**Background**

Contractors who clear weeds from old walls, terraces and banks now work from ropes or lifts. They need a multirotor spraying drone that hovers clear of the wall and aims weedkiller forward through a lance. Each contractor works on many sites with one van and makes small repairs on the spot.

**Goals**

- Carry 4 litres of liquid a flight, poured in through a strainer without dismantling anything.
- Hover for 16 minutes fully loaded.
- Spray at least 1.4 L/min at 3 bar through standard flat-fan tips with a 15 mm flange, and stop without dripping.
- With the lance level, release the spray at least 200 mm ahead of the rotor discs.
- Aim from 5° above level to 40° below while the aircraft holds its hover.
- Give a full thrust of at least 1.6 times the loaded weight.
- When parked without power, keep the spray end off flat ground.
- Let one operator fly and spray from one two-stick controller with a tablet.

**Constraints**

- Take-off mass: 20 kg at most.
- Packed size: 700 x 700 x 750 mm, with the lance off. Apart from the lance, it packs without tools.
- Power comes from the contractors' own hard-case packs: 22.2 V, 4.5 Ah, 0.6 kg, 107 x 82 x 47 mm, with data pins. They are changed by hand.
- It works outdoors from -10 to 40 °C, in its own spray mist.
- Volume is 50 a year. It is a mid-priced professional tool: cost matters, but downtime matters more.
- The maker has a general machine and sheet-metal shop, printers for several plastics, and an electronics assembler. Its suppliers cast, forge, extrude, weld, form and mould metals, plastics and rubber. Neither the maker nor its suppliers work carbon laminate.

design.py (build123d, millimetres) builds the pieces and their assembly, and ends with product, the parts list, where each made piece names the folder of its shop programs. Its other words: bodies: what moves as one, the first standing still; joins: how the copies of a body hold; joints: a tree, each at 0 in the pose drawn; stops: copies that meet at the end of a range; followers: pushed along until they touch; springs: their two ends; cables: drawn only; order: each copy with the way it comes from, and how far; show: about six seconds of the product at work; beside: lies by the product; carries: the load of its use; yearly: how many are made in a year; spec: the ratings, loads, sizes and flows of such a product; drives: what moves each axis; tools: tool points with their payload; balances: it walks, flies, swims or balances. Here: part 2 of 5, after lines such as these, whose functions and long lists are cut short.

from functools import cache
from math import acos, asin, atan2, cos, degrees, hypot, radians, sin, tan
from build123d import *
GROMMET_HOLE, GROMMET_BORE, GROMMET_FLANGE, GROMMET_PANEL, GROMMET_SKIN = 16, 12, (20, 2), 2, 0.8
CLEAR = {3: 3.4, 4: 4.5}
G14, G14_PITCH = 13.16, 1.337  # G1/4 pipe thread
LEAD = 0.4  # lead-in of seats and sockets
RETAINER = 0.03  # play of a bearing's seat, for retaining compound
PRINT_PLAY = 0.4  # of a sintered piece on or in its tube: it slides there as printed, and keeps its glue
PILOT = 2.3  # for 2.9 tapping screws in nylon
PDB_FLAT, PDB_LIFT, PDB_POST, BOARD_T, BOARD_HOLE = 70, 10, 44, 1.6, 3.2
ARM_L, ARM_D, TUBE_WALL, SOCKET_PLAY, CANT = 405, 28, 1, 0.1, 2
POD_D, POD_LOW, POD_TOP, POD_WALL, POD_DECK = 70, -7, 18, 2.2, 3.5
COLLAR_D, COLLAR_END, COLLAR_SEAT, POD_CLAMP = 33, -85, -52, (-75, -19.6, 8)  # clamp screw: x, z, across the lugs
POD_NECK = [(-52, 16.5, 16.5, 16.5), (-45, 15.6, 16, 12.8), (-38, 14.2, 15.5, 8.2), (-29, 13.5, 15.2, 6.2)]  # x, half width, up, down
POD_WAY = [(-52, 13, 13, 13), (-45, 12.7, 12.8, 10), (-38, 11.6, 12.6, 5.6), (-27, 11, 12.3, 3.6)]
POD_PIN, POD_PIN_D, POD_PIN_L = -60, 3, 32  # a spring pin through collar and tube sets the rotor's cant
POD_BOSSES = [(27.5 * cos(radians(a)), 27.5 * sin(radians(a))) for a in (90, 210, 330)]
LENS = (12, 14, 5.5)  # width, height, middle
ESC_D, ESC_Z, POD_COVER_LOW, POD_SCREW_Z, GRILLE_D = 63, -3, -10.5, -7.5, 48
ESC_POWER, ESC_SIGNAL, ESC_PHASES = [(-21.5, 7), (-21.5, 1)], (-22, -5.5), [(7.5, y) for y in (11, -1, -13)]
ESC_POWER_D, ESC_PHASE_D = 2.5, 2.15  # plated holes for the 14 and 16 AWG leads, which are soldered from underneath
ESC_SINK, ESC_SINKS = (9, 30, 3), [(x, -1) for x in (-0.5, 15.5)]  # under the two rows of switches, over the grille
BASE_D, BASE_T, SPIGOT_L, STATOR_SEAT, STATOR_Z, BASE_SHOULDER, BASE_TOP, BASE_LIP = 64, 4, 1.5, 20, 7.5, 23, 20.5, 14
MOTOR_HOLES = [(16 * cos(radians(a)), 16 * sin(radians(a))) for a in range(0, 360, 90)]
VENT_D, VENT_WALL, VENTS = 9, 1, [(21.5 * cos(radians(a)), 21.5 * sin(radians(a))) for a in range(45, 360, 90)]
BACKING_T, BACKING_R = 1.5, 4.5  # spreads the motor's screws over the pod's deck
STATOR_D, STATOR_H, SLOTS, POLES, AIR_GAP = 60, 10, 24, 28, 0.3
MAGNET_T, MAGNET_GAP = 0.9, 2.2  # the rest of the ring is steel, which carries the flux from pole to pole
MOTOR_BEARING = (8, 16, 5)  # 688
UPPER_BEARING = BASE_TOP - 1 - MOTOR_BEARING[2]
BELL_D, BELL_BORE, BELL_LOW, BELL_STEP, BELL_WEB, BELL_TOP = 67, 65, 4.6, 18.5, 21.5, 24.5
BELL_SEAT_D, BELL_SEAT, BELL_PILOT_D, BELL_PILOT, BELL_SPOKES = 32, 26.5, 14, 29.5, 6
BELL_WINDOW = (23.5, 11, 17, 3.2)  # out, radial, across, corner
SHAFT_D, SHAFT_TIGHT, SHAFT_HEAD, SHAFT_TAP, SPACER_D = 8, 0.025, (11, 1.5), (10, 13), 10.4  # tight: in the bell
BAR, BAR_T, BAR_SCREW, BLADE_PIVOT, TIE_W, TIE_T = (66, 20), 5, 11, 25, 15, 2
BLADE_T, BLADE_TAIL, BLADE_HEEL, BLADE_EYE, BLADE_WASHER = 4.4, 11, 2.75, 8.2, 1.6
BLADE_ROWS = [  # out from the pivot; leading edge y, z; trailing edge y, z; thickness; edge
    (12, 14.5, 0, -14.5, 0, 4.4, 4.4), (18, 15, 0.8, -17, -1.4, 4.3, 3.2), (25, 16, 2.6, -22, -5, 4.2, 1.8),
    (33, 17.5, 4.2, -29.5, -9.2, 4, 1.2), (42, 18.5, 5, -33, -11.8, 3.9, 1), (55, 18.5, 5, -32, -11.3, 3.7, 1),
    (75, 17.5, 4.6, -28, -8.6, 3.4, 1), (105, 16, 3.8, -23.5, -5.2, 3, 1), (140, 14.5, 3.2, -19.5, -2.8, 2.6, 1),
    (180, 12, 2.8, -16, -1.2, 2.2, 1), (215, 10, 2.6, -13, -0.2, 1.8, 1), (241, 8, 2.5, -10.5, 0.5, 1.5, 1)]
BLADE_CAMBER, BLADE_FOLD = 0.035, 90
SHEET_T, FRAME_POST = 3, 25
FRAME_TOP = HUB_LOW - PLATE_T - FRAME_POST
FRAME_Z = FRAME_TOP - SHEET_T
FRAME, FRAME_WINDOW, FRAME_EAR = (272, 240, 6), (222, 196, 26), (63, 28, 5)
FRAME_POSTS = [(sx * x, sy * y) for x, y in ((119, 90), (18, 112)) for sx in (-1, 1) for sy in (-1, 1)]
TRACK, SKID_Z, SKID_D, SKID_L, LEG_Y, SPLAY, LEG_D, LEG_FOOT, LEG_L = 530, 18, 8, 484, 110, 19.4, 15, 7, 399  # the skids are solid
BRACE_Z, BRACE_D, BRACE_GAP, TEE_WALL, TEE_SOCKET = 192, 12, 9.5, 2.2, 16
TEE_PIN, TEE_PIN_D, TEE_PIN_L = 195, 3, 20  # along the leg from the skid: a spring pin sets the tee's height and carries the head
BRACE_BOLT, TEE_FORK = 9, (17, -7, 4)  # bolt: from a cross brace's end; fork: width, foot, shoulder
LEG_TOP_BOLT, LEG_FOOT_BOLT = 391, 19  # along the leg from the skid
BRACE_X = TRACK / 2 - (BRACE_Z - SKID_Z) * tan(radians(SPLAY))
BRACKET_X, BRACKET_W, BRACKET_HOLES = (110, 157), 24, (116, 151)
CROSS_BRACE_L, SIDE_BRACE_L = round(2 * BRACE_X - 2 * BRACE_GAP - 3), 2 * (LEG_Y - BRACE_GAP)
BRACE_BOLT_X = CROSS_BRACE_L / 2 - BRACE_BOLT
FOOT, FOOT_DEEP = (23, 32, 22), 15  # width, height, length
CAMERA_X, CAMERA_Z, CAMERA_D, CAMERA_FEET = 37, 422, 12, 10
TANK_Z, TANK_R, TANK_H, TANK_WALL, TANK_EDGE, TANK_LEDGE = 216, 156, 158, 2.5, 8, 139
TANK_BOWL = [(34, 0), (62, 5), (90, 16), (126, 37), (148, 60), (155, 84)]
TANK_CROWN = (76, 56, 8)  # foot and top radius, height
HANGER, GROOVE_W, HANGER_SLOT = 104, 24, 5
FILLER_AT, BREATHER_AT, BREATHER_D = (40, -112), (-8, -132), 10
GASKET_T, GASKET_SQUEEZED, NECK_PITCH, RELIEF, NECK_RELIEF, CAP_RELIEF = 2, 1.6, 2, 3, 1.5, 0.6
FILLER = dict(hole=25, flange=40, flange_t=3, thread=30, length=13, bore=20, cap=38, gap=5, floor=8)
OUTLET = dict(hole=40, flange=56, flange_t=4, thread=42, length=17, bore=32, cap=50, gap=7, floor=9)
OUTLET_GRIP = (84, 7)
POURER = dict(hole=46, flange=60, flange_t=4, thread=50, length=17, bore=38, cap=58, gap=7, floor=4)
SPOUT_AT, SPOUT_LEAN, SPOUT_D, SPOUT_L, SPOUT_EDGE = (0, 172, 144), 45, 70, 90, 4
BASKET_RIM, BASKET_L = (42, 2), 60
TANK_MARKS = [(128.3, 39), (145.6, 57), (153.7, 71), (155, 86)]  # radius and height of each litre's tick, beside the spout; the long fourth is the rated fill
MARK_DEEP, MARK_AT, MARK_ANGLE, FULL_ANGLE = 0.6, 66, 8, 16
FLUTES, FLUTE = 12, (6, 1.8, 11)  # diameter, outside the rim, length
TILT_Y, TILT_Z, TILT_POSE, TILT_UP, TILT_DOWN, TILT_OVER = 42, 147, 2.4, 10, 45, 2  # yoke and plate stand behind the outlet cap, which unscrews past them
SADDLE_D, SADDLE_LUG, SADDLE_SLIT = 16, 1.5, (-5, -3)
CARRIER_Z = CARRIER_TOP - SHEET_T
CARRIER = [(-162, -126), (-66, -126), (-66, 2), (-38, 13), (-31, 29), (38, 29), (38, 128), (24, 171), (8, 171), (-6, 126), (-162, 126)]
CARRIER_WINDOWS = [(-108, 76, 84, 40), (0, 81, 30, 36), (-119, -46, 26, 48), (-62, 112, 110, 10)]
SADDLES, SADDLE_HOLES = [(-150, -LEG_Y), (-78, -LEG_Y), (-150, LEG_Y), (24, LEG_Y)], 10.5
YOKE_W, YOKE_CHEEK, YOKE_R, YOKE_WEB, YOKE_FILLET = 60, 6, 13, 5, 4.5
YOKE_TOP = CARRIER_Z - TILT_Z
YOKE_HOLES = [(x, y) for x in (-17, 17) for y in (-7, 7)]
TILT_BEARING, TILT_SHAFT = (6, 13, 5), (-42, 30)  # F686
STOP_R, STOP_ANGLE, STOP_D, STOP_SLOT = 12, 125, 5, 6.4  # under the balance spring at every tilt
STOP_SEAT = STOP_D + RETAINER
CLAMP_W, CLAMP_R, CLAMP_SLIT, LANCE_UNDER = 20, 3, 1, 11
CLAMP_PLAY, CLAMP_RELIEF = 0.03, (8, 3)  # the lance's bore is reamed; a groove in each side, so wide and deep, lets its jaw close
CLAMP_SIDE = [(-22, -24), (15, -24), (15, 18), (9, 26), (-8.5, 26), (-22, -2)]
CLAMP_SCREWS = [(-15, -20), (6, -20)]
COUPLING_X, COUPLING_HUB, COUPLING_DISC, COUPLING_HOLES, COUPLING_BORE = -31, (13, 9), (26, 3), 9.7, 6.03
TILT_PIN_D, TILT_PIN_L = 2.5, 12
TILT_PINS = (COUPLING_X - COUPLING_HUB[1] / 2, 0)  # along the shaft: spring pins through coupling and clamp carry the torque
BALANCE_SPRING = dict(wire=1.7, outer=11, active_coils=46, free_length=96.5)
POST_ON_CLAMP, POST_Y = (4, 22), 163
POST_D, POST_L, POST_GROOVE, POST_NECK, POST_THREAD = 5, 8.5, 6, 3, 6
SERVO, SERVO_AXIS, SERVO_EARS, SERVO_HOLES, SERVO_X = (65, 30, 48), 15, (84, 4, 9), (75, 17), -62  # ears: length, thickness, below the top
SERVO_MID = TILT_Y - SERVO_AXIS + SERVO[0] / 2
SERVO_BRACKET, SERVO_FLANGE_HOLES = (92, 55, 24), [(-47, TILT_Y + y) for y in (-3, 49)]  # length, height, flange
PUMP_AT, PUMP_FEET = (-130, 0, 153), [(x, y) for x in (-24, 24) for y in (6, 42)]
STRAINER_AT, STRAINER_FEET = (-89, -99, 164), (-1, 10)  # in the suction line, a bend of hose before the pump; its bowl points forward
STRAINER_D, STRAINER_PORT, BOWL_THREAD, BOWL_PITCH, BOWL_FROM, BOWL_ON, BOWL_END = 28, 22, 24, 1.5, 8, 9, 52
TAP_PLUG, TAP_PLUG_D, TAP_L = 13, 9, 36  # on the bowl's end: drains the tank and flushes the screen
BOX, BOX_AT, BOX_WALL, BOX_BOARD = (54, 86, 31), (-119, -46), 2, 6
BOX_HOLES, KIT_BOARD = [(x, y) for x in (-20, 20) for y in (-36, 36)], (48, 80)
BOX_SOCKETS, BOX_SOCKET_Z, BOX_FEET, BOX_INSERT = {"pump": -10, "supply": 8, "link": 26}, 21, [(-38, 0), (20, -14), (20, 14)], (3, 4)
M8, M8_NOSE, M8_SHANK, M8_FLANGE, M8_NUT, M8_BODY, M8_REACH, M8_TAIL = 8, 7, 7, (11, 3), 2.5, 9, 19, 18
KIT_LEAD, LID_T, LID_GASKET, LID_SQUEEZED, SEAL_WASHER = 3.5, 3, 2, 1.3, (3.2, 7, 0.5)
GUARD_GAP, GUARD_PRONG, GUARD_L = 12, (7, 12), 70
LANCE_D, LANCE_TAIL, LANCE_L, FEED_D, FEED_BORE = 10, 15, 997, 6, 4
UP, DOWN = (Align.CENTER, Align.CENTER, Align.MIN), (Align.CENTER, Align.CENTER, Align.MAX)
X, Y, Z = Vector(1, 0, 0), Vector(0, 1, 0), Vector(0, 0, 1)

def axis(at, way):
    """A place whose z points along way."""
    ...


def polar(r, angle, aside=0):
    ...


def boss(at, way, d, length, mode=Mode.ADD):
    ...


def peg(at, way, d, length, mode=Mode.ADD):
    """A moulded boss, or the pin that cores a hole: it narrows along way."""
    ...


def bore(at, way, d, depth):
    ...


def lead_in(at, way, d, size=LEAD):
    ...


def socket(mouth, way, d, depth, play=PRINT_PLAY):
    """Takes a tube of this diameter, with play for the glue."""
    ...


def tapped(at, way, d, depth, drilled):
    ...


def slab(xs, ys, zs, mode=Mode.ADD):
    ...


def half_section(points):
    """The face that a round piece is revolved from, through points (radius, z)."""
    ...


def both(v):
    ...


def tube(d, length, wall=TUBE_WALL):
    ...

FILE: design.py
def neck_loft(rows, ruled=False):
    """Through sections whose widest line is the mould's parting, z = 0."""
    def section(x, half, up, down):
        turns = [radians(a) for a in range(0, 181, 15)]
        return Wire([Edge.make_spline([(x, way * half * cos(t), way * high * sin(t)) for t in turns], [Z * way * high, Z * -way * high], parameters=turns, scale=False)
                     for way, high in ((1, up), (-1, down))])
    return Solid.make_loft([section(*row) for row in rows], ruled)


POD_UNDER, POD_CORED = POD_TOP - POD_DECK, ARM_D - 0.4


def pod_room():
    with BuildPart() as room:
        peg((0, 0, POD_LOW), Z, POD_D - 2 * POD_WALL, POD_UNDER - POD_LOW)
    return room.part


@cache
def pod_moulding():
    """The pod as it leaves the mould, with stock in the tube's seat."""
    x, z, across = POD_CLAMP
    neck, way, room = neck_loft(POD_NECK), neck_loft(POD_WAY, True), pod_room()
    with BuildPart() as pod:
        peg((0, 0, 0), Z, POD_D, POD_TOP)
        fillet(pod.edges().group_by(Axis.Z)[-1], 1.5)
        peg((0, 0, 0), -Z, POD_D, -POD_LOW)
        add(neck)
        boss((COLLAR_END, 0, 0), X, COLLAR_D + 0.4, COLLAR_SEAT - COLLAR_END + 1)
        with BuildSketch(Plane.XY.offset(-13)), Locations((x + 5, 0)):  # the clamp's lugs
            Rectangle(28, across + 0.16)
        with BuildSketch(Plane.XY.offset(z - 3.8)), Locations((x, 0)):
            Rectangle(10, across - 0.1)
        loft(ruled=True)
        for side in both(3.7):  # two ribs hold the nut
            with BuildSketch(Plane.XY.offset(-13)), Locations((x + side, -across / 2 - 0.7)):
                Rectangle(1.8, 3.2)
            with BuildSketch(Plane.XY.offset(z - 3.4)), Locations((x + side, -across / 2 - 0.7)):
                Rectangle(1.55, 2.95)
            loft()
        add([room, way], mode=Mode.SUBTRACT)
        peg((COLLAR_END, 0, 0), X, POD_CORED, COLLAR_SEAT - COLLAR_END, Mode.SUBTRACT)
        with BuildSketch(Plane.YZ.offset(COLLAR_END)):  # slit
            Polygon((-0.75, z - 4), (0.75, z - 4), (0.6, -12), (-0.6, -12), align=None)
        with BuildSketch(Plane.YZ.offset(COLLAR_SEAT - 4)):
            Polygon((-0.75, z - 4), (0.75, z - 4), (0.6, -12), (-0.6, -12), align=None)
        loft(mode=Mode.SUBTRACT)
        for bx, by in POD_BOSSES:
            peg((bx, by, POD_UNDER), -Z, 6.6, POD_UNDER - ESC_Z - BOARD_T)
            peg((bx, by, ESC_Z + BOARD_T), Z, PILOT, POD_UNDER - ESC_Z - BOARD_T, Mode.SUBTRACT)
        bore((0, 0, POD_TOP), -Z, STATOR_SEAT + 0.2, SPIGOT_L + 0.2)
        lead_in((0, 0, POD_TOP), -Z, STATOR_SEAT + 0.2)
        bore((0, 0, POD_TOP), -Z, BASE_LIP, POD_DECK)
        for hx, hy in MOTOR_HOLES:
            bore((hx, hy, POD_TOP), -Z, CLEAR[3], POD_DECK)
        for hx, hy in VENTS:  # sleeves in the motor's vents clock it, and guard its leads
            peg((hx, hy, POD_TOP), Z, VENT_D - 0.3, BASE_T + 0.3)
            peg((hx, hy, POD_TOP + BASE_T + 0.3), -Z, VENT_D - 0.4 - 2 * VENT_WALL, POD_DECK + BASE_T + 0.3, Mode.SUBTRACT)
        with Locations((POD_D / 2, 0, LENS[2])):
            Box(8, LENS[0] + 0.2, LENS[1] + 0.2, mode=Mode.SUBTRACT)
    return pod.part


@cache
def make_pod():
    x, z, across = POD_CLAMP
    moulding = pod_moulding()
    with BuildPart() as pod:
        add(moulding)
        socket((COLLAR_END, 0, 0), X, ARM_D, COLLAR_SEAT - COLLAR_END, SOCKET_PLAY)
        bore((x, -across, z), Y, CLEAR[3], 2 * across)
        bore((POD_PIN, -COLLAR_D, 0), Y, POD_PIN_D, 2 * COLLAR_D)
    return pod.part


@cache
def make_backing_plate():
    with BuildPart() as plate:
        with BuildSketch():
            Polygon(*MOTOR_HOLES, align=None)
            offset(amount=BACKING_R)
            Circle(BASE_LIP / 2 + 2, mode=Mode.SUBTRACT)
            with Locations(*MOTOR_HOLES):
                Circle(CLEAR[3] / 2, mode=Mode.SUBTRACT)
        extrude(amount=BACKING_T)
    return plate.part


@cache
def make_heat_sink():
    width, length, height = ESC_SINK
    with BuildPart() as sink:
        Box(*ESC_SINK, align=DOWN)
        with Locations((0, 0, -height)), GridLocations(2.7, 0, 3, 1):
            Box(1.8, length, height - 1, align=UP, mode=Mode.SUBTRACT)
    return sink.part


@cache
def make_lens():
    r = POD_D / 2
    with BuildPart() as lens:
        with BuildSketch(Plane.XY.offset(LENS[2] - LENS[1] / 2)):
            Circle(r + 0.4)
            Circle(r - POD_WALL, mode=Mode.SUBTRACT)
            with Locations((r, 0)):
                Rectangle(10, LENS[0], mode=Mode.INTERSECT)
        extrude(amount=LENS[1])
    return lens.part


@cache
def make_pod_cover():
    r, g, rim, spigot = POD_D / 2 - 0.1, GRILLE_D / 2, POD_LOW - 0.2, POD_D / 2 - POD_WALL - 0.25
    with BuildPart() as cover:
        revolve(half_section([(0, -8), (g - 1.5, -8), (g, POD_COVER_LOW), (r - 3, POD_COVER_LOW), (r - 0.8, -9.4), (r, rim), (spigot, rim), (spigot, -5),
                              (spigot - 1.5, -5), (spigot - 1.5, -6.5), (0, -6.5)]), Axis.Z)
        with BuildSketch(Plane.XY.offset(-9)):  # three rings of air slots
            for ring in (20, 15, 10):
                Circle(ring + 1.2)
                Circle(ring - 1.2, mode=Mode.SUBTRACT)
            with PolarLocations(0, 3, 30):
                Rectangle(GRILLE_D, 2.4, mode=Mode.SUBTRACT)
        extrude(amount=4, mode=Mode.SUBTRACT)
        boss((0, 0, -9.2), Z, 11, 2)
        for x, y in POD_BOSSES:
            boss((x, y, -7), Z, 6.5, ESC_Z + 7)
            bore((x, y, POD_COVER_LOW), Z, 3.2, 10)
            bore((x, y, POD_SCREW_Z), -Z, 6, 5)
    return cover.part


@cache
def make_speed_controller():
    with BuildPart() as board:
        with BuildSketch():
            Circle(ESC_D / 2)
            for spots, d in ((POD_BOSSES, BOARD_HOLE), (ESC_POWER, ESC_POWER_D), (ESC_PHASES, ESC_PHASE_D)):
                with Locations(*spots):
                    Circle(d / 2, mode=Mode.SUBTRACT)
        extrude(amount=BOARD_T)
    return board.part


# ======== Motors and propellers ========

SEAT_R = STATOR_SEAT / 2 - 0.02
BASE_OUTSIDE = [(SEAT_R - 0.4, -SPIGOT_L), (SEAT_R, 0.4 - SPIGOT_L), (SEAT_R, 0), (BASE_D / 2, 0), (BASE_D / 2, BASE_T), (BASE_SHOULDER / 2, BASE_T),
                (BASE_SHOULDER / 2, STATOR_Z), (SEAT_R, STATOR_Z), (SEAT_R, BASE_TOP - 0.5), (SEAT_R - 0.5, BASE_TOP)]
BEARING_R = (MOTOR_BEARING[1] + RETAINER) / 2
BASE_INSIDE = [(BEARING_R + LEAD, -SPIGOT_L), (BEARING_R, LEAD - SPIGOT_L), (BEARING_R, BASE_TOP - 1), (BASE_LIP / 2, BASE_TOP - 1), (BASE_LIP / 2, BASE_TOP)]


@cache
def make_motor_base():
    with BuildPart() as base:
        revolve(half_section(BASE_OUTSIDE + BASE_INSIDE[::-1]), Axis.Z)
        for holes, d in ((MOTOR_HOLES, 3), (VENTS, VENT_D)):
            for x, y in holes:
                bore((x, y, 0), Z, d, BASE_T)
    return base.part


@cache
def make_stator():
    r = STATOR_D / 2
    with BuildPart() as stator:
        with BuildSketch(Plane.XY.offset(STATOR_Z)):
            Circle(19)
            with PolarLocations(23.5, SLOTS):
                Rectangle(11, 2.6)
            with PolarLocations(r - 0.5, SLOTS):
                Rectangle(1.8, 6)  # pole shoes
            Circle(r, mode=Mode.INTERSECT)
            Circle(STATOR_SEAT / 2, mode=Mode.SUBTRACT)
        extrude(amount=STATOR_H)
    return stator.part


@cache
def make_windings():
    with BuildPart() as coils:
        with PolarLocations(24, SLOTS), Locations((0, 0, STATOR_Z + STATOR_H / 2)):
            Box(8.6, 4.9, STATOR_H + 4.4)
            Box(9, 2.6, STATOR_H, mode=Mode.SUBTRACT)
        with BuildSketch(Plane.XY.offset(STATOR_Z + STATOR_H + 0.4)):  # the wires from coil to coil
            Circle(20.5)
            Circle(18.5, mode=Mode.SUBTRACT)
        extrude(amount=1.4)
    return coils.part


@cache
def make_magnet_ring():
    with BuildPart() as ring:
        with BuildSketch(Plane.XY.offset(BELL_STEP)):
            Circle(BELL_BORE / 2 - 0.03)
            Circle(STATOR_D / 2 + AIR_GAP, mode=Mode.SUBTRACT)
            with PolarLocations(STATOR_D / 2 + AIR_GAP, POLES):
                Rectangle(2 * MAGNET_T, MAGNET_GAP, mode=Mode.SUBTRACT)  # between the magnets
        extrude(amount=-STATOR_H - 2)
    return ring.part


BELL_OUTSIDE = [(BELL_D / 2, BELL_LOW), (BELL_D / 2, BELL_TOP - 1.5), (BELL_D / 2 - 1.5, BELL_TOP), (BELL_SEAT_D / 2, BELL_TOP), (BELL_SEAT_D / 2, BELL_SEAT),
                (BELL_PILOT_D / 2 - 0.02, BELL_SEAT), (BELL_PILOT_D / 2 - 0.02, BELL_PILOT - 0.5), (BELL_PILOT_D / 2 - 0.52, BELL_PILOT)]
BELL_INSIDE = [(BELL_BORE / 2 + 0.3, BELL_LOW), (BELL_BORE / 2, BELL_LOW + 0.3), (BELL_BORE / 2, BELL_STEP), (BELL_BORE / 2 - 1, BELL_STEP),
               (BELL_BORE / 2 - 1, BELL_WEB), (SHAFT_D / 2, BELL_WEB), (SHAFT_D / 2, BELL_PILOT)]


@cache
def make_bell():
    with BuildPart() as bell:
        revolve(half_section(BELL_OUTSIDE + BELL_INSIDE[::-1]), Axis.Z)
        lead_in((0, 0, BELL_PILOT), -Z, SHAFT_D)
        with BuildSketch(Plane.XY.offset(BELL_WEB)), PolarLocations(BELL_WINDOW[0], BELL_SPOKES):
            RectangleRounded(*BELL_WINDOW[1:])
        extrude(amount=BELL_TOP - BELL_WEB, mode=Mode.SUBTRACT)
        for x in both(BAR_SCREW):
            bore((x, 0, BELL_WEB), Z, 3, BELL_SEAT - BELL_WEB)
    return bell.part


SHAFT_END = 0.2 - SPIGOT_L
MOTOR_SHAFT = [(0, BELL_PILOT + SHAFT_HEAD[1]), (SHAFT_HEAD[0] / 2 - 0.4, BELL_PILOT + SHAFT_HEAD[1]), (SHAFT_HEAD[0] / 2, BELL_PILOT + SHAFT_HEAD[1] - 0.4),
               (SHAFT_HEAD[0] / 2, BELL_PILOT), ((SHAFT_D + SHAFT_TIGHT) / 2, BELL_PILOT), ((SHAFT_D + SHAFT_TIGHT) / 2, BELL_WEB + 1), (SHAFT_D / 2, BELL_WEB),
               (SHAFT_D / 2, SHAFT_END + 0.4), (SHAFT_D / 2 - 0.4, SHAFT_END), (0, SHAFT_END)]


@cache
def make_motor_shaft():
    with BuildPart() as shaft:
        revolve(half_section(MOTOR_SHAFT), Axis.Z)
        tapped((0, 0, SHAFT_END), Z, 5, *SHAFT_TAP)
    return shaft.part


# outside, bore, length
BEARING_SPACER = (SPACER_D, SHAFT_D + 0.1, UPPER_BEARING + SPIGOT_L - MOTOR_BEARING[2])
BELL_SPACER = (SPACER_D, SHAFT_D + 0.1, BELL_WEB - UPPER_BEARING - MOTOR_BEARING[2])
TILT_SPACER = (8, TILT_BEARING[0] + 0.1, YOKE_W / 2 - YOKE_CHEEK - 1 - CLAMP_W / 2 - 0.1)


@cache
def make_spacer(size):
    return tube(size[0], size[2], (size[0] - size[1]) / 2)


@cache
def make_hub_bar():
    with BuildPart() as bar:
        with BuildSketch():
            SlotOverall(*BAR)
            Circle(BELL_PILOT_D / 2, mode=Mode.SUBTRACT)
            with GridLocations(2 * BAR_SCREW, 0, 2, 1):
                Circle(CLEAR[3] / 2, mode=Mode.SUBTRACT)
            with GridLocations(2 * BLADE_PIVOT, 0, 2, 1):
                Circle(2, mode=Mode.SUBTRACT)  # M4
        extrude(amount=BAR_T)
    return bar.part


@cache
def make_tie_plate():
    with BuildPart() as tie:
        with BuildSketch():
            SlotCenterToCenter(2 * BLADE_PIVOT, TIE_W)
            with GridLocations(2 * BLADE_PIVOT, 0, 2, 1):
                Circle(CLEAR[4] / 2, mode=Mode.SUBTRACT)
        extrude(amount=TIE_T)
    return tie.part


def aerofoil(row, hand):
    x, lead_y, lead_z, trail_y, trail_z, thick, edge = row
    camber = BLADE_CAMBER * (lead_y - trail_y) * (1 - edge / BLADE_T)
    stations = [(0, 0), (0.1, 0.66), (0.3, 1), (0.55, 0.84), (0.8, 0.43), (1, 0)]  # share of the chord, of the thickness
    upper, lower = ([Vector(x, hand * (lead_y + t * (trail_y - lead_y)),
                            lead_z + t * (trail_z - lead_z) + 4 * camber * t * (1 - t) + side * (edge + (thick - edge) * full) / 2)
                     for t, full in stations] for side in (1, -1))
    steps = [t for t, _ in stations]
    return Wire([Edge.make_spline(upper, parameters=steps), Edge.make_line(upper[-1], lower[-1]),
                 Edge.make_spline(lower[::-1], parameters=[1 - t for t in steps[::-1]]), Edge.make_line(lower[0], upper[0])])


@cache
def make_blade(hand):
    start, half = BLADE_ROWS[0][:2]
    with BuildPart() as blade:
        with BuildSketch(Plane.XY.offset(-BLADE_T / 2)):  # the heel meets a hub screw's head at the end of the fold
            Circle(BLADE_TAIL)
            with Locations((BLADE_HEEL, 0)):
                Rectangle(start - BLADE_HEEL, 2 * half, align=(Align.MIN, Align.CENTER))
            Circle(BLADE_EYE / 2, mode=Mode.SUBTRACT)
        extrude(amount=BLADE_T)
        add(Solid.make_loft([aerofoil(row, hand) for row in BLADE_ROWS]))
    return blade.part


# ======== Stand ========

BRACKET_SCREWS = [(sx * x, sy * LEG_Y) for sx in both(1) for sy in both(1) for x in BRACKET_HOLES]
HANGERS = [(x, y) for x in both(HANGER) for y in both(HANGER)]
CAMERA_SCREWS = [(CAMERA_X + x, -LEG_Y - 2) for x in both(CAMERA_FEET)]


@cache
def make_top_frame():
    with BuildPart() as frame:
        with BuildSketch():
            RectangleRounded(*FRAME)
            with GridLocations(2 * (BRACKET_X[1] + 2) - FRAME_EAR[0], 2 * LEG_Y, 2, 2):
                RectangleRounded(*FRAME_EAR)
            RectangleRounded(*FRAME_WINDOW, mode=Mode.SUBTRACT)
            for holes, d in ((FRAME_POSTS, CLEAR[3]), (BRACKET_SCREWS + HANGERS, CLEAR[4]), (CAMERA_SCREWS, 3)):
                with Locations(*holes):
                    Circle(d / 2, mode=Mode.SUBTRACT)
        extrude(amount=SHEET_T)
    return frame.part


LEG_WAY = Vector(-sin(radians(SPLAY)), 0, cos(radians(SPLAY)))  # up a right leg


def on_leg(length):
    return Vector(TRACK / 2, 0, SKID_Z) + LEG_WAY * length


@cache
def make_leg():
    with BuildPart() as leg:
        boss((0, 0, LEG_FOOT), Z, LEG_D, LEG_L)
        bore((0, 0, LEG_FOOT), Z, LEG_D - 2 * TUBE_WALL, LEG_L)
        bore((0, -LEG_D, LEG_TOP_BOLT), Y, CLEAR[3], 2 * LEG_D)
        bore((-LEG_D, 0, LEG_FOOT_BOLT), X, CLEAR[3], 2 * LEG_D)
        bore((0, -LEG_D, TEE_PIN), Y, TEE_PIN_D, 2 * LEG_D)
    return leg.part


@cache
def make_leg_bracket():
    """Its origin lies under the top frame, on the drone's middle plane."""
    down = Vector(0, 0, FRAME_Z)
    mouth, bolt, seat = (on_leg(length) - down for length in (LEG_TOP_BOLT - 13, LEG_TOP_BOLT, LEG_FOOT + LEG_L))
    across = Vector(LEG_WAY.Z, 0, -LEG_WAY.X) * (LEG_D / 2 + 3)
    inner, outer = mouth - across, mouth + across
    with BuildPart() as bracket:
        with BuildSketch(Plane.XZ) as side:
            Polygon((BRACKET_X[0], 0), (BRACKET_X[0], -9), (inner.X, inner.Z), (outer.X, outer.Z), (BRACKET_X[1], -9), (BRACKET_X[1], 0), align=None)
            fillet(side.vertices().filter_by_position(Axis.Y, -60, -1), 2)
        extrude(amount=BRACKET_W / 2, both=True)
        socket(mouth, LEG_WAY, LEG_D, (seat - mouth).length)
        bore(bolt - Y * BRACKET_W, Y, CLEAR[3], 2 * BRACKET_W)
        for x in BRACKET_HOLES:
            bore((x, 0, 0), -Z, 5, 6)
            bore((x, 0, 0), -Z, 4.2, 8)
    return bracket.part


@cache
def make_brace_tee(hand):
    """On a right leg; hand is the way along y in which the side brace leaves it. The cross brace drops out of its fork, with the head, to free the tank."""
    seat, (width, foot, shoulder) = CROSS_BRACE_L / 2 - BRACE_X, TEE_FORK
    mouth = seat - TEE_SOCKET
    with BuildPart() as tee:
        boss(LEG_WAY * -14, LEG_WAY, LEG_D + 2 * TEE_WALL, 28)
        boss((0, 0, 0), -X, BRACE_D + 2 * TEE_WALL, -mouth)
        slab((mouth, 0), both(width / 2), (foot, shoulder))
        boss((0, 0, 0), Y * hand, BRACE_D + 2 * TEE_WALL - 0.4, BRACE_GAP + TEE_SOCKET)
        socket(LEG_WAY * 14, -LEG_WAY, LEG_D, 34)
        socket(Y * hand * (BRACE_GAP + TEE_SOCKET), Y * -hand, BRACE_D, TEE_SOCKET)
        with BuildSketch(Plane.YZ.offset(mouth)), Locations((0, -BRACE_D / 2)):
            SlotCenterToCenter(BRACE_D, BRACE_D + PRINT_PLAY, rotation=90)
        extrude(amount=TEE_SOCKET + 0.4, mode=Mode.SUBTRACT)
        bore((BRACE_BOLT_X - BRACE_X, -width, 0), Y, CLEAR[3], 2 * width)
        bore(on_leg(TEE_PIN) - Vector(BRACE_X, LEG_D, BRACE_Z), Y, TEE_PIN_D + PRINT_PLAY / 2, 2 * LEG_D)
    return tee.part


@cache
def make_cross_brace():
    with BuildPart() as brace:
        boss((-CROSS_BRACE_L / 2, 0, 0), X, BRACE_D, CROSS_BRACE_L)
        bore((-CROSS_BRACE_L / 2, 0, 0), X, BRACE_D - 2 * TUBE_WALL, CROSS_BRACE_L)
        for x in both(BRACE_BOLT_X):
            bore((x, -BRACE_D, 0), Y, CLEAR[3], 2 * BRACE_D)
    return brace.part


@cache
def make_side_brace():
    return tube(BRACE_D, SIDE_BRACE_L)


@cache
def make_skid():
    with BuildPart() as skid:
        Cylinder(SKID_D / 2, SKID_L, align=UP)
    return skid.part


TEE_D = LEG_D + 6


@cache
def make_skid_tee():
    with BuildPart() as tee:
        revolve(half_section([(0, -2), (6, -2), (TEE_D / 2, 5), (TEE_D / 2, 26), (TEE_D / 2 - 1.5, 28), (0, 28)]), Axis.Z)
        boss((0, -14, 0), Y, SKID_D + 6, 28)
        for side in both(1):
            socket(Y * side * 14, Y * -side, SKID_D, 14)
        socket((0, 0, 28), -Z, LEG_D, 28 - LEG_FOOT)
        bore((-TEE_D, 0, LEG_FOOT_BOLT), X, CLEAR[3], 2 * TEE_D)
        for side in both(1):
            bore((side * (TEE_D / 2 - 0.6), 0, LEG_FOOT_BOLT), X * side, 7, 2)
    return tee.part


@cache
def make_skid_pad():
    with BuildPart() as pad:
        with BuildSketch(Plane.XZ):
            Circle(SKID_D / 2 + 2)
            with Locations((3, -8)):
                RectangleRounded(14, 12, 3)
            Circle((SKID_D + PRINT_PLAY) / 2, mode=Mode.SUBTRACT)
        extrude(amount=24, both=True)
    return pad.part


@cache
def make_foot():
    """Its origin is where the skid ends; z runs on along the skid and y points up."""
    width, height, length = FOOT
    with BuildPart() as foot:
        with BuildSketch(Plane.XY.offset(-FOOT_DEEP)), Locations((0, height / 2 - SKID_Z)):
            RectangleRounded(width, height, 5)
        extrude(amount=length)
        fillet(foot.edges().group_by(Axis.Z)[-1], 3)
        bore((0, 0, 0), -Z, SKID_D - 0.4, FOOT_DEEP)
        with BuildSketch(Plane.XY.offset(-FOOT_DEEP)), Locations((0, -11)):  # cushion
            SlotOverall(13, 5)
        extrude(amount=length - 5, mode=Mode.SUBTRACT)
    return foot.part


@cache
def make_camera_mount():
    """Its origin is the camera's axis over the top frame's front edge."""
    seat = FRAME_TOP - CAMERA_Z
    with BuildPart() as mount:
        with BuildSketch(Plane.XZ) as face:
            Polygon((-25, -15), (25, -15), (25, -12), (8, 10), (-8, 10), (-25, -12), align=None)
            fillet(face.vertices().group_by(Axis.Y)[-1], 11)
        extrude(amount=14)
        for side in both(1):
            slab((side * 6.5, side * 14), (-1, 14), (seat, seat + 3))
            bore((side * CAMERA_FEET, CAMERA_SCREWS[0][1] + FRAME[1] / 2, seat), Z, CLEAR[3], 3)
        socket((0, -14, 0.8), Y, CAMERA_D, 14)
    return mount.part


@cache
def make_camera():
    with BuildPart() as camera:
        revolve(half_section([(0, 0), (CAMERA_D / 2, 0), (CAMERA_D / 2, 14), (4.5, 14), (4.5, 17), (3.2, 17), (3, 16), (0, 16.6)]), Axis.Z)
    return camera.part


# ======== Tank ========

SPOUT = Pos(SPOUT_AT) * Rot(-SPOUT_LEAN, 0, 0)
SPOUT_WAY = Vector(0, *polar(1, 90 - SPOUT_LEAN))


@cache
def tank_spout(wall):
    with BuildPart(mode=Mode.PRIVATE) as spout:
        with Locations(SPOUT * Pos(0, 0, -wall)):
            Cylinder(SPOUT_D / 2 - wall, SPOUT_L, align=DOWN)
        fillet(spout.edges().filter_by(GeomType.CIRCLE).sort_by(Axis.Z)[-1], SPOUT_EDGE - wall)
    return spout.part


@cache
def tank_body(wall):
    """The tank's outside, or with a wall the room inside it."""
    (foot, top, rise), spout = TANK_CROWN, tank_spout(wall)
    with BuildPart() as body:
        with BuildSketch(Plane.XZ) as section:
            with BuildLine():
                Line((0, 0), TANK_BOWL[0])
                Spline(*TANK_BOWL, tangents=((1, 0), (1, TANK_LEDGE - TANK_BOWL[-1][1])))
                Polyline(TANK_BOWL[-1], (TANK_R, TANK_LEDGE), (TANK_R - 0.4, TANK_H), (foot, TANK_H), (top, TANK_H + rise), (0, TANK_H + rise), (0, 0))
            make_face()
            fillet(section.vertices().filter_by(lambda v: v.Y >= TANK_H and v.X > 0), TANK_EDGE)
            if wall:
                mirror(about=Plane.YZ)
                offset(amount=-wall)
                split(bisect_by=Plane.YZ)
        revolve(axis=Axis.Z)
        for cutter in tank_grooves(wall):
            with PolarLocations(hypot(HANGER, HANGER), 4, 45):
                add(cutter, mode=Mode.SUBTRACT)
        add(spout)
    return body.part


@cache
def tank_grooves(wall):
    """A groove for the hanger's nut and its socket spanner, and over it a slot for the rod."""
    cutters = []
    for width, height in ((GROOVE_W, TANK_LEDGE), (HANGER_SLOT, TANK_H + 20)):
        with BuildPart(mode=Mode.PRIVATE) as cutter:
            with BuildSketch(), Locations((15, 0)):
                SlotCenterToCenter(30, width + 2 * wall)
            extrude(amount=height + wall)
            if wall:
                fillet(cutter.edges().group_by(Axis.Z)[-1], wall)
        cutters.append(cutter.part)
    return cutters


TANK_HOLES = [((0, 0, 0), Z, OUTLET["hole"]), ((*FILLER_AT, TANK_H), -Z, FILLER["hole"]), ((*BREATHER_AT, TANK_H), -Z, BREATHER_D),
              (SPOUT_AT, -SPOUT_WAY, POURER["hole"])]


@cache
def tank_outside():
    body = tank_body(0)
    with BuildPart() as marked:
        add(body)
        for mark in TANK_MARKS:
            angle = FULL_ANGLE if mark == TANK_MARKS[-1] else MARK_ANGLE
            with BuildSketch(Plane.XZ.rotated((0, 0, MARK_AT - angle / 2))), Locations((mark[0] + MARK_DEEP, mark[1])):
                Circle(2 * MARK_DEEP)
            revolve(axis=Axis.Z, revolution_arc=angle, mode=Mode.SUBTRACT)
    return marked.part


@cache
def make_tank():
    tank_grooves(0), tank_grooves(TANK_WALL)
    outside, room = tank_outside(), tank_body(TANK_WALL)
    with BuildPart() as tank:
        add(outside)
        add(room, mode=Mode.SUBTRACT)
        for at, way, d in TANK_HOLES:
            bore(at, way, d, 2 * TANK_WALL)
    return tank.part


def neck_profile(n):
    """Outside of a spin-welded neck, from the tank's skin outward."""
    r, spigot = n["thread"] / 2, n["hole"] / 2 - 0.05
    return [(spigot, -TANK_WALL), (spigot, 0), (n["flange"] / 2, 0), (n["flange"] / 2, n["flange_t"]), (r, n["flange_t"]), (r, n["length"] - 1.4), (r - 1.4, n["length"])]


def neck(n):
    with BuildPart() as part:
        revolve(half_section([(n["bore"] / 2, -TANK_WALL), *neck_profile(n), (n["bore"] / 2, n["length"])]), Axis.Z)
        with BuildSketch(Plane.XY.offset(n["flange_t"])):
            Circle(n["flange"])
            Circle(n["thread"] / 2 - NECK_RELIEF, mode=Mode.SUBTRACT)
        extrude(amount=RELIEF, mode=Mode.SUBTRACT)
    return part.part


@cache
def make_filler_neck():
    return neck(FILLER)


@cache
def make_outlet_neck():
    return neck(OUTLET)


@cache
def make_pouring_neck():
    plain = neck(POURER)
    with BuildPart() as seated:
        add(plain)
        bore((0, 0, POURER["length"]), -Z, *BASKET_RIM)
    return seated.part


@cache
def make_basket():
    """Hangs by its rim, which the cap's gasket holds down."""
    rim, r, t = BASKET_RIM[0] / 2 - 0.2, POURER["bore"] / 2 - 0.3, BASKET_RIM[1]
    with BuildPart() as basket:
        revolve(half_section([(0, -BASKET_L), (r - 2, -BASKET_L), (r, -t), (rim, -t), (rim, 0), (r - 1.2, 0), (r - 3.2, 1.2 - BASKET_L), (0, 1.2 - BASKET_L)]), Axis.Z)
        with PolarLocations(r, 4), Locations((0, 0, 4 - BASKET_L)):
            Box(r, r, BASKET_L - 14, align=UP, mode=Mode.SUBTRACT)
    return basket.part


def cap_heights(n):
    """Mouth, gasket's seat and top of a cap, from the tank's skin."""
    seat = n["length"] + GASKET_SQUEEZED
    return n["gap"], seat, seat + n["floor"]


def fluted_cap(n):
    mouth, seat, top = cap_heights(n)
    with BuildPart() as cap:
        boss((0, 0, mouth), Z, n["cap"], top - mouth)
        chamfer(cap.edges().group_by(Axis.Z)[-1], 1)
        bore((0, 0, mouth), Z, n["thread"], seat - mouth)
        bore((0, 0, seat), -Z, n["thread"] + CAP_RELIEF, RELIEF)
        with PolarLocations(n["cap"] / 2 + FLUTE[1], FLUTES), Locations((0, 0, top)):
            Cylinder(FLUTE[0] / 2, FLUTE[2], align=DOWN, mode=Mode.SUBTRACT)
    return cap.part


@cache
def make_filler_cap():
    return fluted_cap(FILLER)


@cache
def make_pouring_cap():
    return fluted_cap(POURER)

@cache
def make_outlet_cap():
    mouth, seat, top = cap_heights(OUTLET)
    with BuildPart() as cap:
        boss((0, 0, mouth), Z, OUTLET["cap"], top - mouth)
        boss((0, 0, mouth), Z, *OUTLET_GRIP)
        chamfer(cap.edges().filter_by(GeomType.CIRCLE).filter_by(lambda e: e.radius > OUTLET["cap"] / 2 + 1), 1)
        bore((0, 0, mouth), Z, OUTLET["thread"], seat - mouth)
        bore((0, 0, seat), -Z, OUTLET["thread"] + CAP_RELIEF, RELIEF)
        bore((0, 0, top), -Z, G14, OUTLET["floor"])  # G1/4
    return cap.part


def gasket_size(n):
    return n["thread"] - 2.4, n["bore"] + 0.6


@cache
def make_gasket(size):
    return tube(size[0], GASKET_T, (size[0] - size[1]) / 2)


@cache
def make_breather():
    r = BREATHER_D / 2
    with BuildPart() as breather:
        revolve(half_section([(0, -6), (r - 0.5, -6), (r + 0.4, -TANK_WALL - 0.1), (r, -TANK_WALL - 0.1), (r, 0), (9, 0), (9, 4),
                              (6.5, 5), (6.5, 28), (8.5, 30), (8.5, 39), (6, 42), (0, 42)]), Axis.Z)
        boss((0, 0, 27), (1, 0, -0.8), 11, 27)
        bore((0, 0, -6), Z, 5, 35)
        bore((0, 0, 27), (1, 0, -0.8), 4, 28)
    return breather.part


# ======== Aiming head, pump and kit electronics ========

SADDLE_SCREWS = [(x, y + side) for x, y in SADDLES for side in both(SADDLE_HOLES)]
YOKE_SCREWS = [(x, y + TILT_Y) for x, y in YOKE_HOLES]
PUMP_SCREWS = [(x + PUMP_AT[0], y + PUMP_AT[1]) for x, y in PUMP_FEET]
BOX_SCREWS, BOX_FOOT_SCREWS = ([(x + BOX_AT[0], y + BOX_AT[1]) for x, y in spots] for spots in (BOX_HOLES, BOX_FEET))
STRAINER_SCREWS = [(STRAINER_AT[0], STRAINER_AT[1] + y) for y in STRAINER_FEET]
PLATE_POST = (CLAMP_W / 2 + POST_GROOVE, POST_Y)


@cache
def make_carrier_plate():
    with BuildPart() as plate:
        with BuildSketch() as outline:
            Polygon(*CARRIER, align=None)
            fillet(outline.vertices(), 6)
            for x, y, length, width in CARRIER_WINDOWS:
                with Locations((x, y)):
                    RectangleRounded(length, width, 4, mode=Mode.SUBTRACT)
            with Locations(*SADDLE_SCREWS, *YOKE_SCREWS, *PUMP_SCREWS, *SERVO_FLANGE_HOLES, *STRAINER_SCREWS, *BOX_FOOT_SCREWS):
                Circle(CLEAR[3] / 2, mode=Mode.SUBTRACT)
            with Locations(PLATE_POST):
                Circle(1.5, mode=Mode.SUBTRACT)  # M3
        extrude(amount=SHEET_T)
    return plate.part


@cache
def make_saddle():
    """A slit collar on a cross brace; the plate's screw on the slit side draws it shut."""
    foot = -SADDLE_D / 2
    with BuildPart() as saddle:
        boss((-5, 0, 0), X, SADDLE_D - 0.2, 10)
        slab(both(5), both(SADDLE_HOLES + 4.5), (foot, SADDLE_LUG))
        socket((-5, 0, 0), X, BRACE_D, 10)
        slab(both(6), (0, SADDLE_D), SADDLE_SLIT, Mode.SUBTRACT)
        for y in both(SADDLE_HOLES):
            bore((0, y, SADDLE_LUG), -Z, 4, 4)
            bore((0, y, foot), Z, CLEAR[3], 8)
    return saddle.part


@cache
def make_guard_fork():
    width, depth = GUARD_PRONG
    half = GUARD_GAP / 2 + width
    with BuildPart() as fork:
        with BuildSketch(), GridLocations(GUARD_GAP + width, 0, 2, 1):
            RectangleRounded(width, depth, 2.5)
        extrude(amount=-GUARD_L)
        chamfer(fork.edges().group_by(Axis.Z)[0], 2)  # leads the lance in
        boss((-half, 0, 0), X, BRACE_D + 4, 2 * half)
        for side in both(1):
            boss((side * (GUARD_GAP / 2 - 0.5), 0, 0), X * side, BRACE_D + 6, width + 1)
        socket((-half - 0.5, 0, 0), X, BRACE_D, 2 * half + 1)
    return fork.part


STOP_AT = polar(STOP_R, STOP_ANGLE)  # y, z


def yoke_side():
    with BuildSketch() as side:
        Circle(YOKE_R)
        Rectangle(2 * YOKE_R, YOKE_TOP, align=(Align.CENTER, Align.MIN))
    return side.sketch


@cache
def make_yoke():
    with BuildPart() as yoke:
        extrude(Plane.YZ * yoke_side(), YOKE_W / 2, both=True)
        with BuildSketch(Plane.XZ), Locations((0, YOKE_TOP - YOKE_WEB)):
            RectangleRounded(YOKE_W - 2 * YOKE_CHEEK, 2 * YOKE_TOP, YOKE_FILLET, align=(Align.CENTER, Align.MAX))
        extrude(amount=YOKE_R, both=True, mode=Mode.SUBTRACT)
        bore((-YOKE_W / 2, 0, 0), X, TILT_BEARING[1] + RETAINER, YOKE_W)
        bore((-YOKE_W / 2, *STOP_AT), X, STOP_SEAT, YOKE_W)
        lead_in((-YOKE_W / 2, *STOP_AT), X, STOP_SEAT)
        for x, y in YOKE_HOLES:
            bore((x, y, YOKE_TOP), -Z, 3, YOKE_WEB)
    return yoke.part


def clamp_side():
    spare = degrees((STOP_SLOT - STOP_D) / 2 / STOP_R)
    first, last = STOP_ANGLE - TILT_DOWN - TILT_OVER + spare, STOP_ANGLE + TILT_UP + TILT_OVER - spare
    with BuildSketch() as side:
        Polygon(*CLAMP_SIDE, align=None)
        fillet(side.vertices(), CLAMP_R)
        Circle(TILT_BEARING[0] / 2, mode=Mode.SUBTRACT)
        SlotArc(Edge.make_circle(STOP_R, start_angle=first, end_angle=last), STOP_SLOT, mode=Mode.SUBTRACT)  # its ends are the hard stops
    return side.sketch


@cache
def make_lance_clamp():
    with BuildPart() as clamp:
        extrude(Plane.YZ * clamp_side(), CLAMP_W / 2, both=True)
        lead_in((CLAMP_W / 2, 0, 0), -X, TILT_BEARING[0])
        bore((0, -30, -LANCE_UNDER), Y, LANCE_D + CLAMP_PLAY, 60)
        lead_in((0, CLAMP_SIDE[0][0], -LANCE_UNDER), Y, LANCE_D + CLAMP_PLAY)
        width, depth = CLAMP_RELIEF
        for side in both(1):
            slab((side * (CLAMP_W / 2 - depth), side * CLAMP_W), both(30), (-LANCE_UNDER - width / 2, width / 2 - LANCE_UNDER), Mode.SUBTRACT)
        slab(both(CLAMP_SLIT / 2), both(30), (-30, -LANCE_UNDER), Mode.SUBTRACT)
        bore((0, -30, 0), Y, TILT_PIN_D, 60)
        for side in both(1):  # room for the pin and its punch
            bore(Y * side * TILT_PIN_L / 2, Y * side, CLEAR[3], 30)
        for y, z in CLAMP_SCREWS:
            bore((CLAMP_W / 2, y, z), -X, 3, CLAMP_W)
            bore((CLAMP_W / 2, y, z), -X, CLEAR[3], CLAMP_W / 2)
        tapped((CLAMP_W / 2, *POST_ON_CLAMP), -X, 3, POST_THREAD + 1, POST_THREAD + 3)
    return clamp.part


@cache
def make_balance_spring():
    return tube(BALANCE_SPRING["outer"], SPRING_L, BALANCE_SPRING["wire"])


@cache
def make_spring_post():
    r, neck = POST_D / 2, POST_NECK / 2
    with BuildPart() as post:
        revolve(half_section([(0, -POST_THREAD), (1.2, -POST_THREAD), (1.5, 0.3 - POST_THREAD), (1.5, 0), (r, 0), (r, POST_GROOVE - 1.4), (neck, POST_GROOVE - 0.6),
                              (neck, POST_GROOVE + 0.6), (r, POST_GROOVE + 1.4), (r, POST_L), (0, POST_L)]), Axis.Z)
        slab(both(0.4), both(r), (POST_L - 0.9, POST_L), Mode.SUBTRACT)
    return post.part


TILT_SHAFT_R = TILT_BEARING[0] / 2


@cache
def make_tilt_shaft():
    with BuildPart() as shaft:
        boss((TILT_SHAFT[0], 0, 0), X, 2 * TILT_SHAFT_R, TILT_SHAFT[1] - TILT_SHAFT[0])
        chamfer(shaft.edges().filter_by(GeomType.CIRCLE), LEAD)
        for x in TILT_PINS:
            bore((x, -TILT_SHAFT_R, 0), Y, TILT_PIN_D, 2 * TILT_SHAFT_R)
    return shaft.part


COUPLING_L = COUPLING_HUB[1] + COUPLING_DISC[1]


@cache
def make_coupling():
    with BuildPart() as coupling:
        boss((0, 0, 0), -X, *COUPLING_HUB)
        boss((-COUPLING_HUB[1], 0, 0), -X, *COUPLING_DISC)
        bore((0, 0, 0), -X, COUPLING_BORE, COUPLING_L)
        bore((-COUPLING_HUB[1] / 2, -COUPLING_HUB[0] / 2, 0), Y, TILT_PIN_D, COUPLING_HUB[0])
        for z in both(COUPLING_HOLES):
            bore((-COUPLING_HUB[1], 0, z), -X, CLEAR[3], COUPLING_DISC[1])
    return coupling.part


SERVO_SCREWS = [(SERVO_MID + y, TILT_Z + z) for y in both(SERVO_HOLES[0] / 2) for z in both(SERVO_HOLES[1] / 2)]
SERVO_WINDOW = (SERVO[0] + 1, SERVO[1] + 1, 1.5)


@cache
def make_servo_bracket():
    """In the drone's coordinates: one bend, inside radius one thickness."""
    length, height, flange = SERVO_BRACKET
    t, x, z = SHEET_T, SERVO_X, CARRIER_Z
    with BuildPart() as bracket:
        with BuildSketch(Plane.XZ.offset(-SERVO_MID)) as section:
            Polygon((x, z - height), (x + t, z - height), (x + t, z - t), (x + flange, z - t), (x + flange, z), (x, z), align=None)
            fillet(section.vertices().sort_by_distance((x, z, 0))[0], 2 * t)
            fillet(section.vertices().sort_by_distance((x + t, z - t, 0))[0], t)
        extrude(amount=length / 2, both=True)
        with BuildSketch(Plane.YZ.offset(x)):
            with Locations((SERVO_MID, TILT_Z)):
                RectangleRounded(*SERVO_WINDOW)
            with Locations(*SERVO_SCREWS):
                Circle(1.5)  # M3
        extrude(amount=t, mode=Mode.SUBTRACT)
        for hx, hy in SERVO_FLANGE_HOLES:
            bore((hx, hy, z), -Z, 3, t)
    return bracket.part


SERVO_TOP = SERVO_EARS[2]  # from the ears' seat
HORN_TOP = COUPLING_X - COUPLING_L - SERVO_X
SERVO_SOCKET = Vector(-SERVO_AXIS, 0, -24)  # between the ear's screws


@cache
def make_servo_case():
    """The ears seat on z = 0, the output's axis is z, and the case's long end lies toward +x."""
    length, width, height = SERVO
    mid = length / 2 - SERVO_AXIS
    with BuildPart() as case:
        with BuildSketch(Plane.XY.offset(SERVO_TOP)), Locations((mid, 0)):
            RectangleRounded(length, width, 2)
        extrude(amount=-height)
        for z in (-8, 6 + SERVO_TOP - height):  # seams between lid, middle and floor
            with BuildSketch(Plane.XY.offset(z)), Locations((mid, 0)):
                Rectangle(length + 1, width + 1)
                RectangleRounded(length - 0.8, width - 0.8, 1.6, mode=Mode.SUBTRACT)
            extrude(amount=0.5, mode=Mode.SUBTRACT)
        with BuildSketch(), Locations((mid, 0)):
            RectangleRounded(SERVO_EARS[0], width, 3)
            with GridLocations(*SERVO_HOLES, 2, 2):
                Circle(CLEAR[3] / 2, mode=Mode.SUBTRACT)
        extrude(amount=-SERVO_EARS[1])
        boss((0, 0, SERVO_TOP), Z, 20, 2)
        bore((0, 0, SERVO_TOP + 2), -Z, 8.1, 8)
        boss(SERVO_SOCKET, -X, M8, M8_NOSE)
        bore(SERVO_SOCKET - X * M8_NOSE, X, 5.6, M8_NOSE - 1)
    return case.part


@cache
def make_servo_output():
    with BuildPart() as output:
        boss((0, 0, SERVO_TOP - 5.9), Z, 8, 10)
        boss((0, 0, SERVO_TOP + 2.4), Z, 12, HORN_TOP - SERVO_TOP - 2.4)
        boss((0, 0, HORN_TOP), -Z, COUPLING_DISC[0], 4)
        for y in both(COUPLING_HOLES):
            bore((0, y, HORN_TOP), -Z, 3, 4)
    return output.part


PUMP_FOOT = CARRIER_Z - PUMP_AT[2]
PUMP_INLET, PUMP_OUTLET = (-6, -72, 11), (-4, -72, -4)
SUCTION_D, COLLET = 8, (5, 2.5)  # a push-in cartridge lies so deep in its port, and stands so far out


@cache
def make_pump_body():
    """Motor can, eccentric's housing, valve head and foot; the shaft lies along y."""
    with BuildPart() as pump:
        boss((0, -8, 0), Y, 38, 58)
        chamfer(pump.edges().group_by(Axis.Y)[-1], 2)
        boss((0, 50, 0), Y, 13, 4)
        for y, size, corner in ((-8, 41, 9), (-34, 44, 8)):
            with BuildSketch(Plane.XZ.offset(-y)):
                RectangleRounded(size, size, corner)
            extrude(amount=26)
        chamfer(pump.edges().group_by(Axis.Y)[0], 2)
        with Locations(Plane.XZ.offset(60)), GridLocations(31, 31, 2, 2):  # the head's screws
            Cylinder(2.75, 2, align=UP)
        boss(PUMP_INLET, Y, 14, 13)
        boss(PUMP_OUTLET, Y, 13, 13)
        slab(both(9), (-10, 46), (15, PUMP_FOOT - 6))
        slab(both(30), (0, 48), (PUMP_FOOT - 8, PUMP_FOOT - 6))
        for x, y in PUMP_FEET:  # rubber feet with tapped cores
            boss((x, y, PUMP_FOOT), -Z, 11, 6)
            bore((x, y, PUMP_FOOT), -Z, 3, 6)
        for port, hose in ((PUMP_INLET, SUCTION_D), (PUMP_OUTLET, FEED_D)):
            bore(port, Y, hose + 2, COLLET[0])
            bore(port, Y, hose + 0.2, 16)
        bore((0, -2, 0), Y, 24, 44)
        bore((0, -34, 0), Y, 22, 24)
        bore((0, -12, 0), Y, 4.05, 66)
    return pump.part


@cache
def make_pump_rotor():
    with BuildPart() as rotor:
        boss((0, -28, 0), Y, 4, 81.5)
        boss((0, 2, 0), Y, 23, 28)
        boss((0, 30, 0), Y, 9, 9)  # commutator
        boss((0, -26, 1.5), Y, 16, 7)  # eccentric with its bearing
    return rotor.part


@cache
def make_collet(hose):
    r, (deep, out) = hose / 2, COLLET
    with BuildPart() as collet:
        revolve(half_section([(r + 0.1, -deep), (r + 1, -deep), (r + 1, 0), (r + 3, 0), (r + 3, out), (r + 0.1, out)]), Axis.Z)
    return collet.part


STRAINER_TOP, BOWL_FLOOR, SCREEN_D = CARRIER_Z - STRAINER_AT[2], BOWL_END - 10, 12


@cache
def make_strainer_head():
    """The inlet (+x) leads into the screen, and the room round the screen to the outlet (-x)."""
    with BuildPart() as head:
        boss((0, 11, 0), -Y, STRAINER_D, 11 + BOWL_FROM)
        chamfer(head.edges().group_by(Axis.Y)[-1], 2)
        boss((0, -BOWL_FROM, 0), -Y, BOWL_THREAD, BOWL_ON)
        boss((-STRAINER_PORT, 0, 0), X, 14, 2 * STRAINER_PORT)
        slab(both(4), (STRAINER_FEET[0] - 0.8, STRAINER_FEET[1] + 4), (0, STRAINER_TOP - 5))
        for y in STRAINER_FEET:
            boss((0, y, STRAINER_TOP), -Z, 7.6, 5.5)
            bore((0, y, STRAINER_TOP), -Z, 3, 6)
        for side in both(1):
            bore(X * side * STRAINER_PORT, X * -side, SUCTION_D + 2, COLLET[0])
            bore(X * side * STRAINER_PORT, X * -side, SUCTION_D + 0.2, 14)
        bore((0, 0, 0), X, 6, STRAINER_PORT)
        bore((0, 3, 0), -Y, 8, BOWL_END)
        bore((-7, 0, 0), -X, 5.5, 2 * STRAINER_PORT)
        bore((-8.4, 0, 0), -Y, 4.6, BOWL_END)
    return head.part


@cache
def make_strainer_bowl():
    with BuildPart() as bowl:
        boss((0, -BOWL_FROM, 0), -Y, STRAINER_D, BOWL_FLOOR + 2 - BOWL_FROM)
        chamfer(bowl.edges().group_by(Axis.Y)[0], 1.5)
        boss((0, -BOWL_FLOOR, 0), -Y, 18, BOWL_END - BOWL_FLOOR)
        for k in range(8):  # grip ribs
            x, z = polar(STRAINER_D / 2 - 0.3, 45 * k + 22.5)
            boss((x, 2 - BOWL_FLOOR, z), Y, 2.4, 18)
        bore((0, -BOWL_FROM, 0), -Y, BOWL_THREAD, BOWL_ON + 1)
        bore((0, -BOWL_FROM, 0), -Y, BOWL_THREAD - 2, BOWL_FLOOR - BOWL_FROM)
        boss((0, -BOWL_FLOOR, 0), Y, SCREEN_D + 3, 2.5)  # grips the screen
        bore((0, -BOWL_FLOOR, 0), Y, SCREEN_D - 0.05, 2.5)
        bore((0, -BOWL_END, 0), Y, G14, 8)  # G1/4
        bore((0, -BOWL_END, 0), Y, 8, BOWL_END)
    return bowl.part


@cache
def make_strainer_screen():
    start = BOWL_FROM + BOWL_ON + 0.1
    with BuildPart() as screen:
        boss((0, -start, 0), -Y, SCREEN_D, BOWL_FLOOR - start)
        bore((0, -start, 0), -Y, 9, BOWL_FLOOR)
        for xs, zs in ((both(7), both(2.5)), (both(2.5), both(7))):
            slab(xs, (-start - 3, 3 - BOWL_FLOOR), zs, Mode.SUBTRACT)
    return screen.part


@cache
def make_tap_body():
    """z runs from its seat to the end of the hose tail; the plug stands along y."""
    with BuildPart() as body:
        with BuildSketch():
            RegularPolygon(7.5, 6, major_radius=False)
        extrude(amount=4)
        revolve(half_section([(0, -7), (G14 / 2 - 0.8, -7), (G14 / 2, -6.2), (G14 / 2, 0), (6, 0), (6, 21), (4, 22), (4, 26), (4.6, 26), (4, 31), (4.6, 31), (3.8, TAP_L), (0, TAP_L)]), Axis.Z)
        boss((0, -7.5, TAP_PLUG), Y, TAP_PLUG_D + 4, 15)
        bore((0, -7.5, TAP_PLUG), Y, TAP_PLUG_D + 0.1, 15)
        bore((0, 0, -7), Z, 5.5, TAP_L + 7)
        for x, z in ((-3.7, 5), (5, -3.7)):  # the lever's stops
            boss((x, -7.5, TAP_PLUG + z), -Y, 2.4, 2.5)
    return body.part


@cache
def make_tap_plug():
    """Shut: its bore and its lever lie across the flow."""
    with BuildPart() as plug:
        boss((0, -7.6, TAP_PLUG), Y, TAP_PLUG_D, 15.2)
        boss((0, 7.6, TAP_PLUG), Y, TAP_PLUG_D + 2, 1.4)
        slab(both(2.5), (-12.5, -7.6), (TAP_PLUG - 2.5, TAP_PLUG + 2.5))
        slab((0, 14), (-12.5, -7.6), (TAP_PLUG - 2.5, TAP_PLUG + 2.5))
        bore((-TAP_PLUG_D, 0, TAP_PLUG), X, 5.5, 2 * TAP_PLUG_D)
    return plug.part


KIT_TOP, LID_UNDER = BOX_BOARD + BOARD_T, BOX[2] + LID_SQUEEZED
LID_SEAT = BOX[2] + 0.5  # of the screws' sealing washers


@cache
def make_kit_box():
    length, width, height = BOX
    with BuildPart() as box:
        with BuildSketch():
            RectangleRounded(length, width, 3)
        extrude(amount=height)
        with BuildSketch(Plane.XY.offset(BOX_WALL)):
            RectangleRounded(length - 2 * BOX_WALL, width - 2 * BOX_WALL, 1)
        extrude(amount=height, mode=Mode.SUBTRACT)
        for x, y in BOX_HOLES:
            boss((x, y, 0), Z, 8, BOX_BOARD)
            bore((x, y, BOX_BOARD), -Z, BOX_INSERT[0] + 1, BOX_INSERT[1] + 0.8)
        slab((BOX_FEET[0][0], -length / 2), both(4), (0, BOX_BOARD - 0.4))  # an ear, beside the pump
        for x, y in BOX_FEET:
            boss((x, y, 0), Z, 8, BOX_BOARD - 0.4)
            bore((x, y, 0), Z, BOX_INSERT[0] + 1, BOX_INSERT[1] + 0.4)
        for y in BOX_SOCKETS.values():
            bore((-length / 2, y, BOX_SOCKET_Z), X, M8 + PRINT_PLAY, BOX_WALL)
        bore((0, 0, 0), Z, 3, BOX_WALL)  # breathes and drains
    return box.part


@cache
def make_panel_socket():
    """Its flange, with an O-ring in its face, seats on z = 0."""
    across, high = M8_FLANGE
    with BuildPart() as body:
        with BuildSketch():
            RegularPolygon(across / 2, 6, major_radius=False)
        extrude(amount=high)
        boss((0, 0, -M8_SHANK), Z, M8, M8_SHANK + high + M8_NOSE)
        chamfer(body.edges().filter_by(GeomType.CIRCLE).group_by(Axis.Z)[-1], LEAD)
        bore((0, 0, high + M8_NOSE), -Z, 5.6, M8_NOSE - 1)
    return body.part


@cache
def make_socket_nut():
    with BuildPart() as nut:
        with BuildSketch():
            RegularPolygon(M8_FLANGE[0] / 2, 6, major_radius=False)
            Circle(M8 / 2, mode=Mode.SUBTRACT)
        extrude(amount=M8_NUT)
    return nut.part


@cache
def make_plug(angled):
    """Its coupling nut starts at the foot of the socket's nose; the lead leaves along x, or straight on."""
    corner, way = Z * M8_REACH, X if angled else Z
    with BuildPart() as plug:
        boss((0, 0, 0.5), Z, M8 + 2, M8_NOSE + 2)
        boss(Z * M8_NOSE, Z, M8_BODY, M8_REACH - M8_NOSE)
        if angled:
            with Locations(corner):
                Sphere(M8_BODY / 2 + 0.3)
        with Locations(axis(corner, way)):
            Cone(M8_BODY / 2 - 0.2, KIT_LEAD / 2 + 1, M8_TAIL, align=UP)
        bore((0, 0, 0), Z, M8, M8_NOSE)
        boss(Z * M8_NOSE, -Z, 5.4, M8_NOSE - 1.5)
    return plug.part


LID_WAY = (-6, 14)


@cache
def make_kit_lid():
    length, width, _ = BOX
    under, top = LID_UNDER, LID_UNDER + LID_T
    with BuildPart() as lid:
        with BuildSketch(Plane.XY.offset(under)):
            RectangleRounded(length, width, 3)
        extrude(amount=top - under)
        chamfer(lid.edges().group_by(Axis.Z)[-1], 0.8)
        with BuildSketch(Plane.XY.offset(under)):
            RectangleRounded(length - 2 * BOX_WALL - 0.5, width - 2 * BOX_WALL - 0.5, 1)
            Rectangle(length - 2 * BOX_WALL - 3.5, width - 2 * BOX_WALL - 3.5, mode=Mode.SUBTRACT)
        extrude(amount=-3)
        for x, y in BOX_HOLES:
            boss((x, y, under), -Z, 6.6, under - KIT_TOP)
            boss((x, y, under), -Z, 9.4, 3)
            bore((x, y, top), -Z, CLEAR[3], top)
            bore((x, y, top), -Z, SEAL_WASHER[1] + 0.3, top - LID_SEAT)
        bore((*LID_WAY, top), -Z, GROMMET_HOLE, LID_T)
        bore((*LID_WAY, under), Z, GROMMET_FLANGE[0] + 1, LID_T - GROMMET_PANEL)
    return lid.part


@cache
def make_lid_gasket():
    length, width, _ = BOX
    with BuildPart() as gasket:
        with BuildSketch():
            RectangleRounded(length + 0.4, width + 0.4, 3.2)
            RectangleRounded(length - 2 * BOX_WALL - 0.2, width - 2 * BOX_WALL - 0.2, 1, mode=Mode.SUBTRACT)
        extrude(amount=LID_GASKET)
    return gasket.part
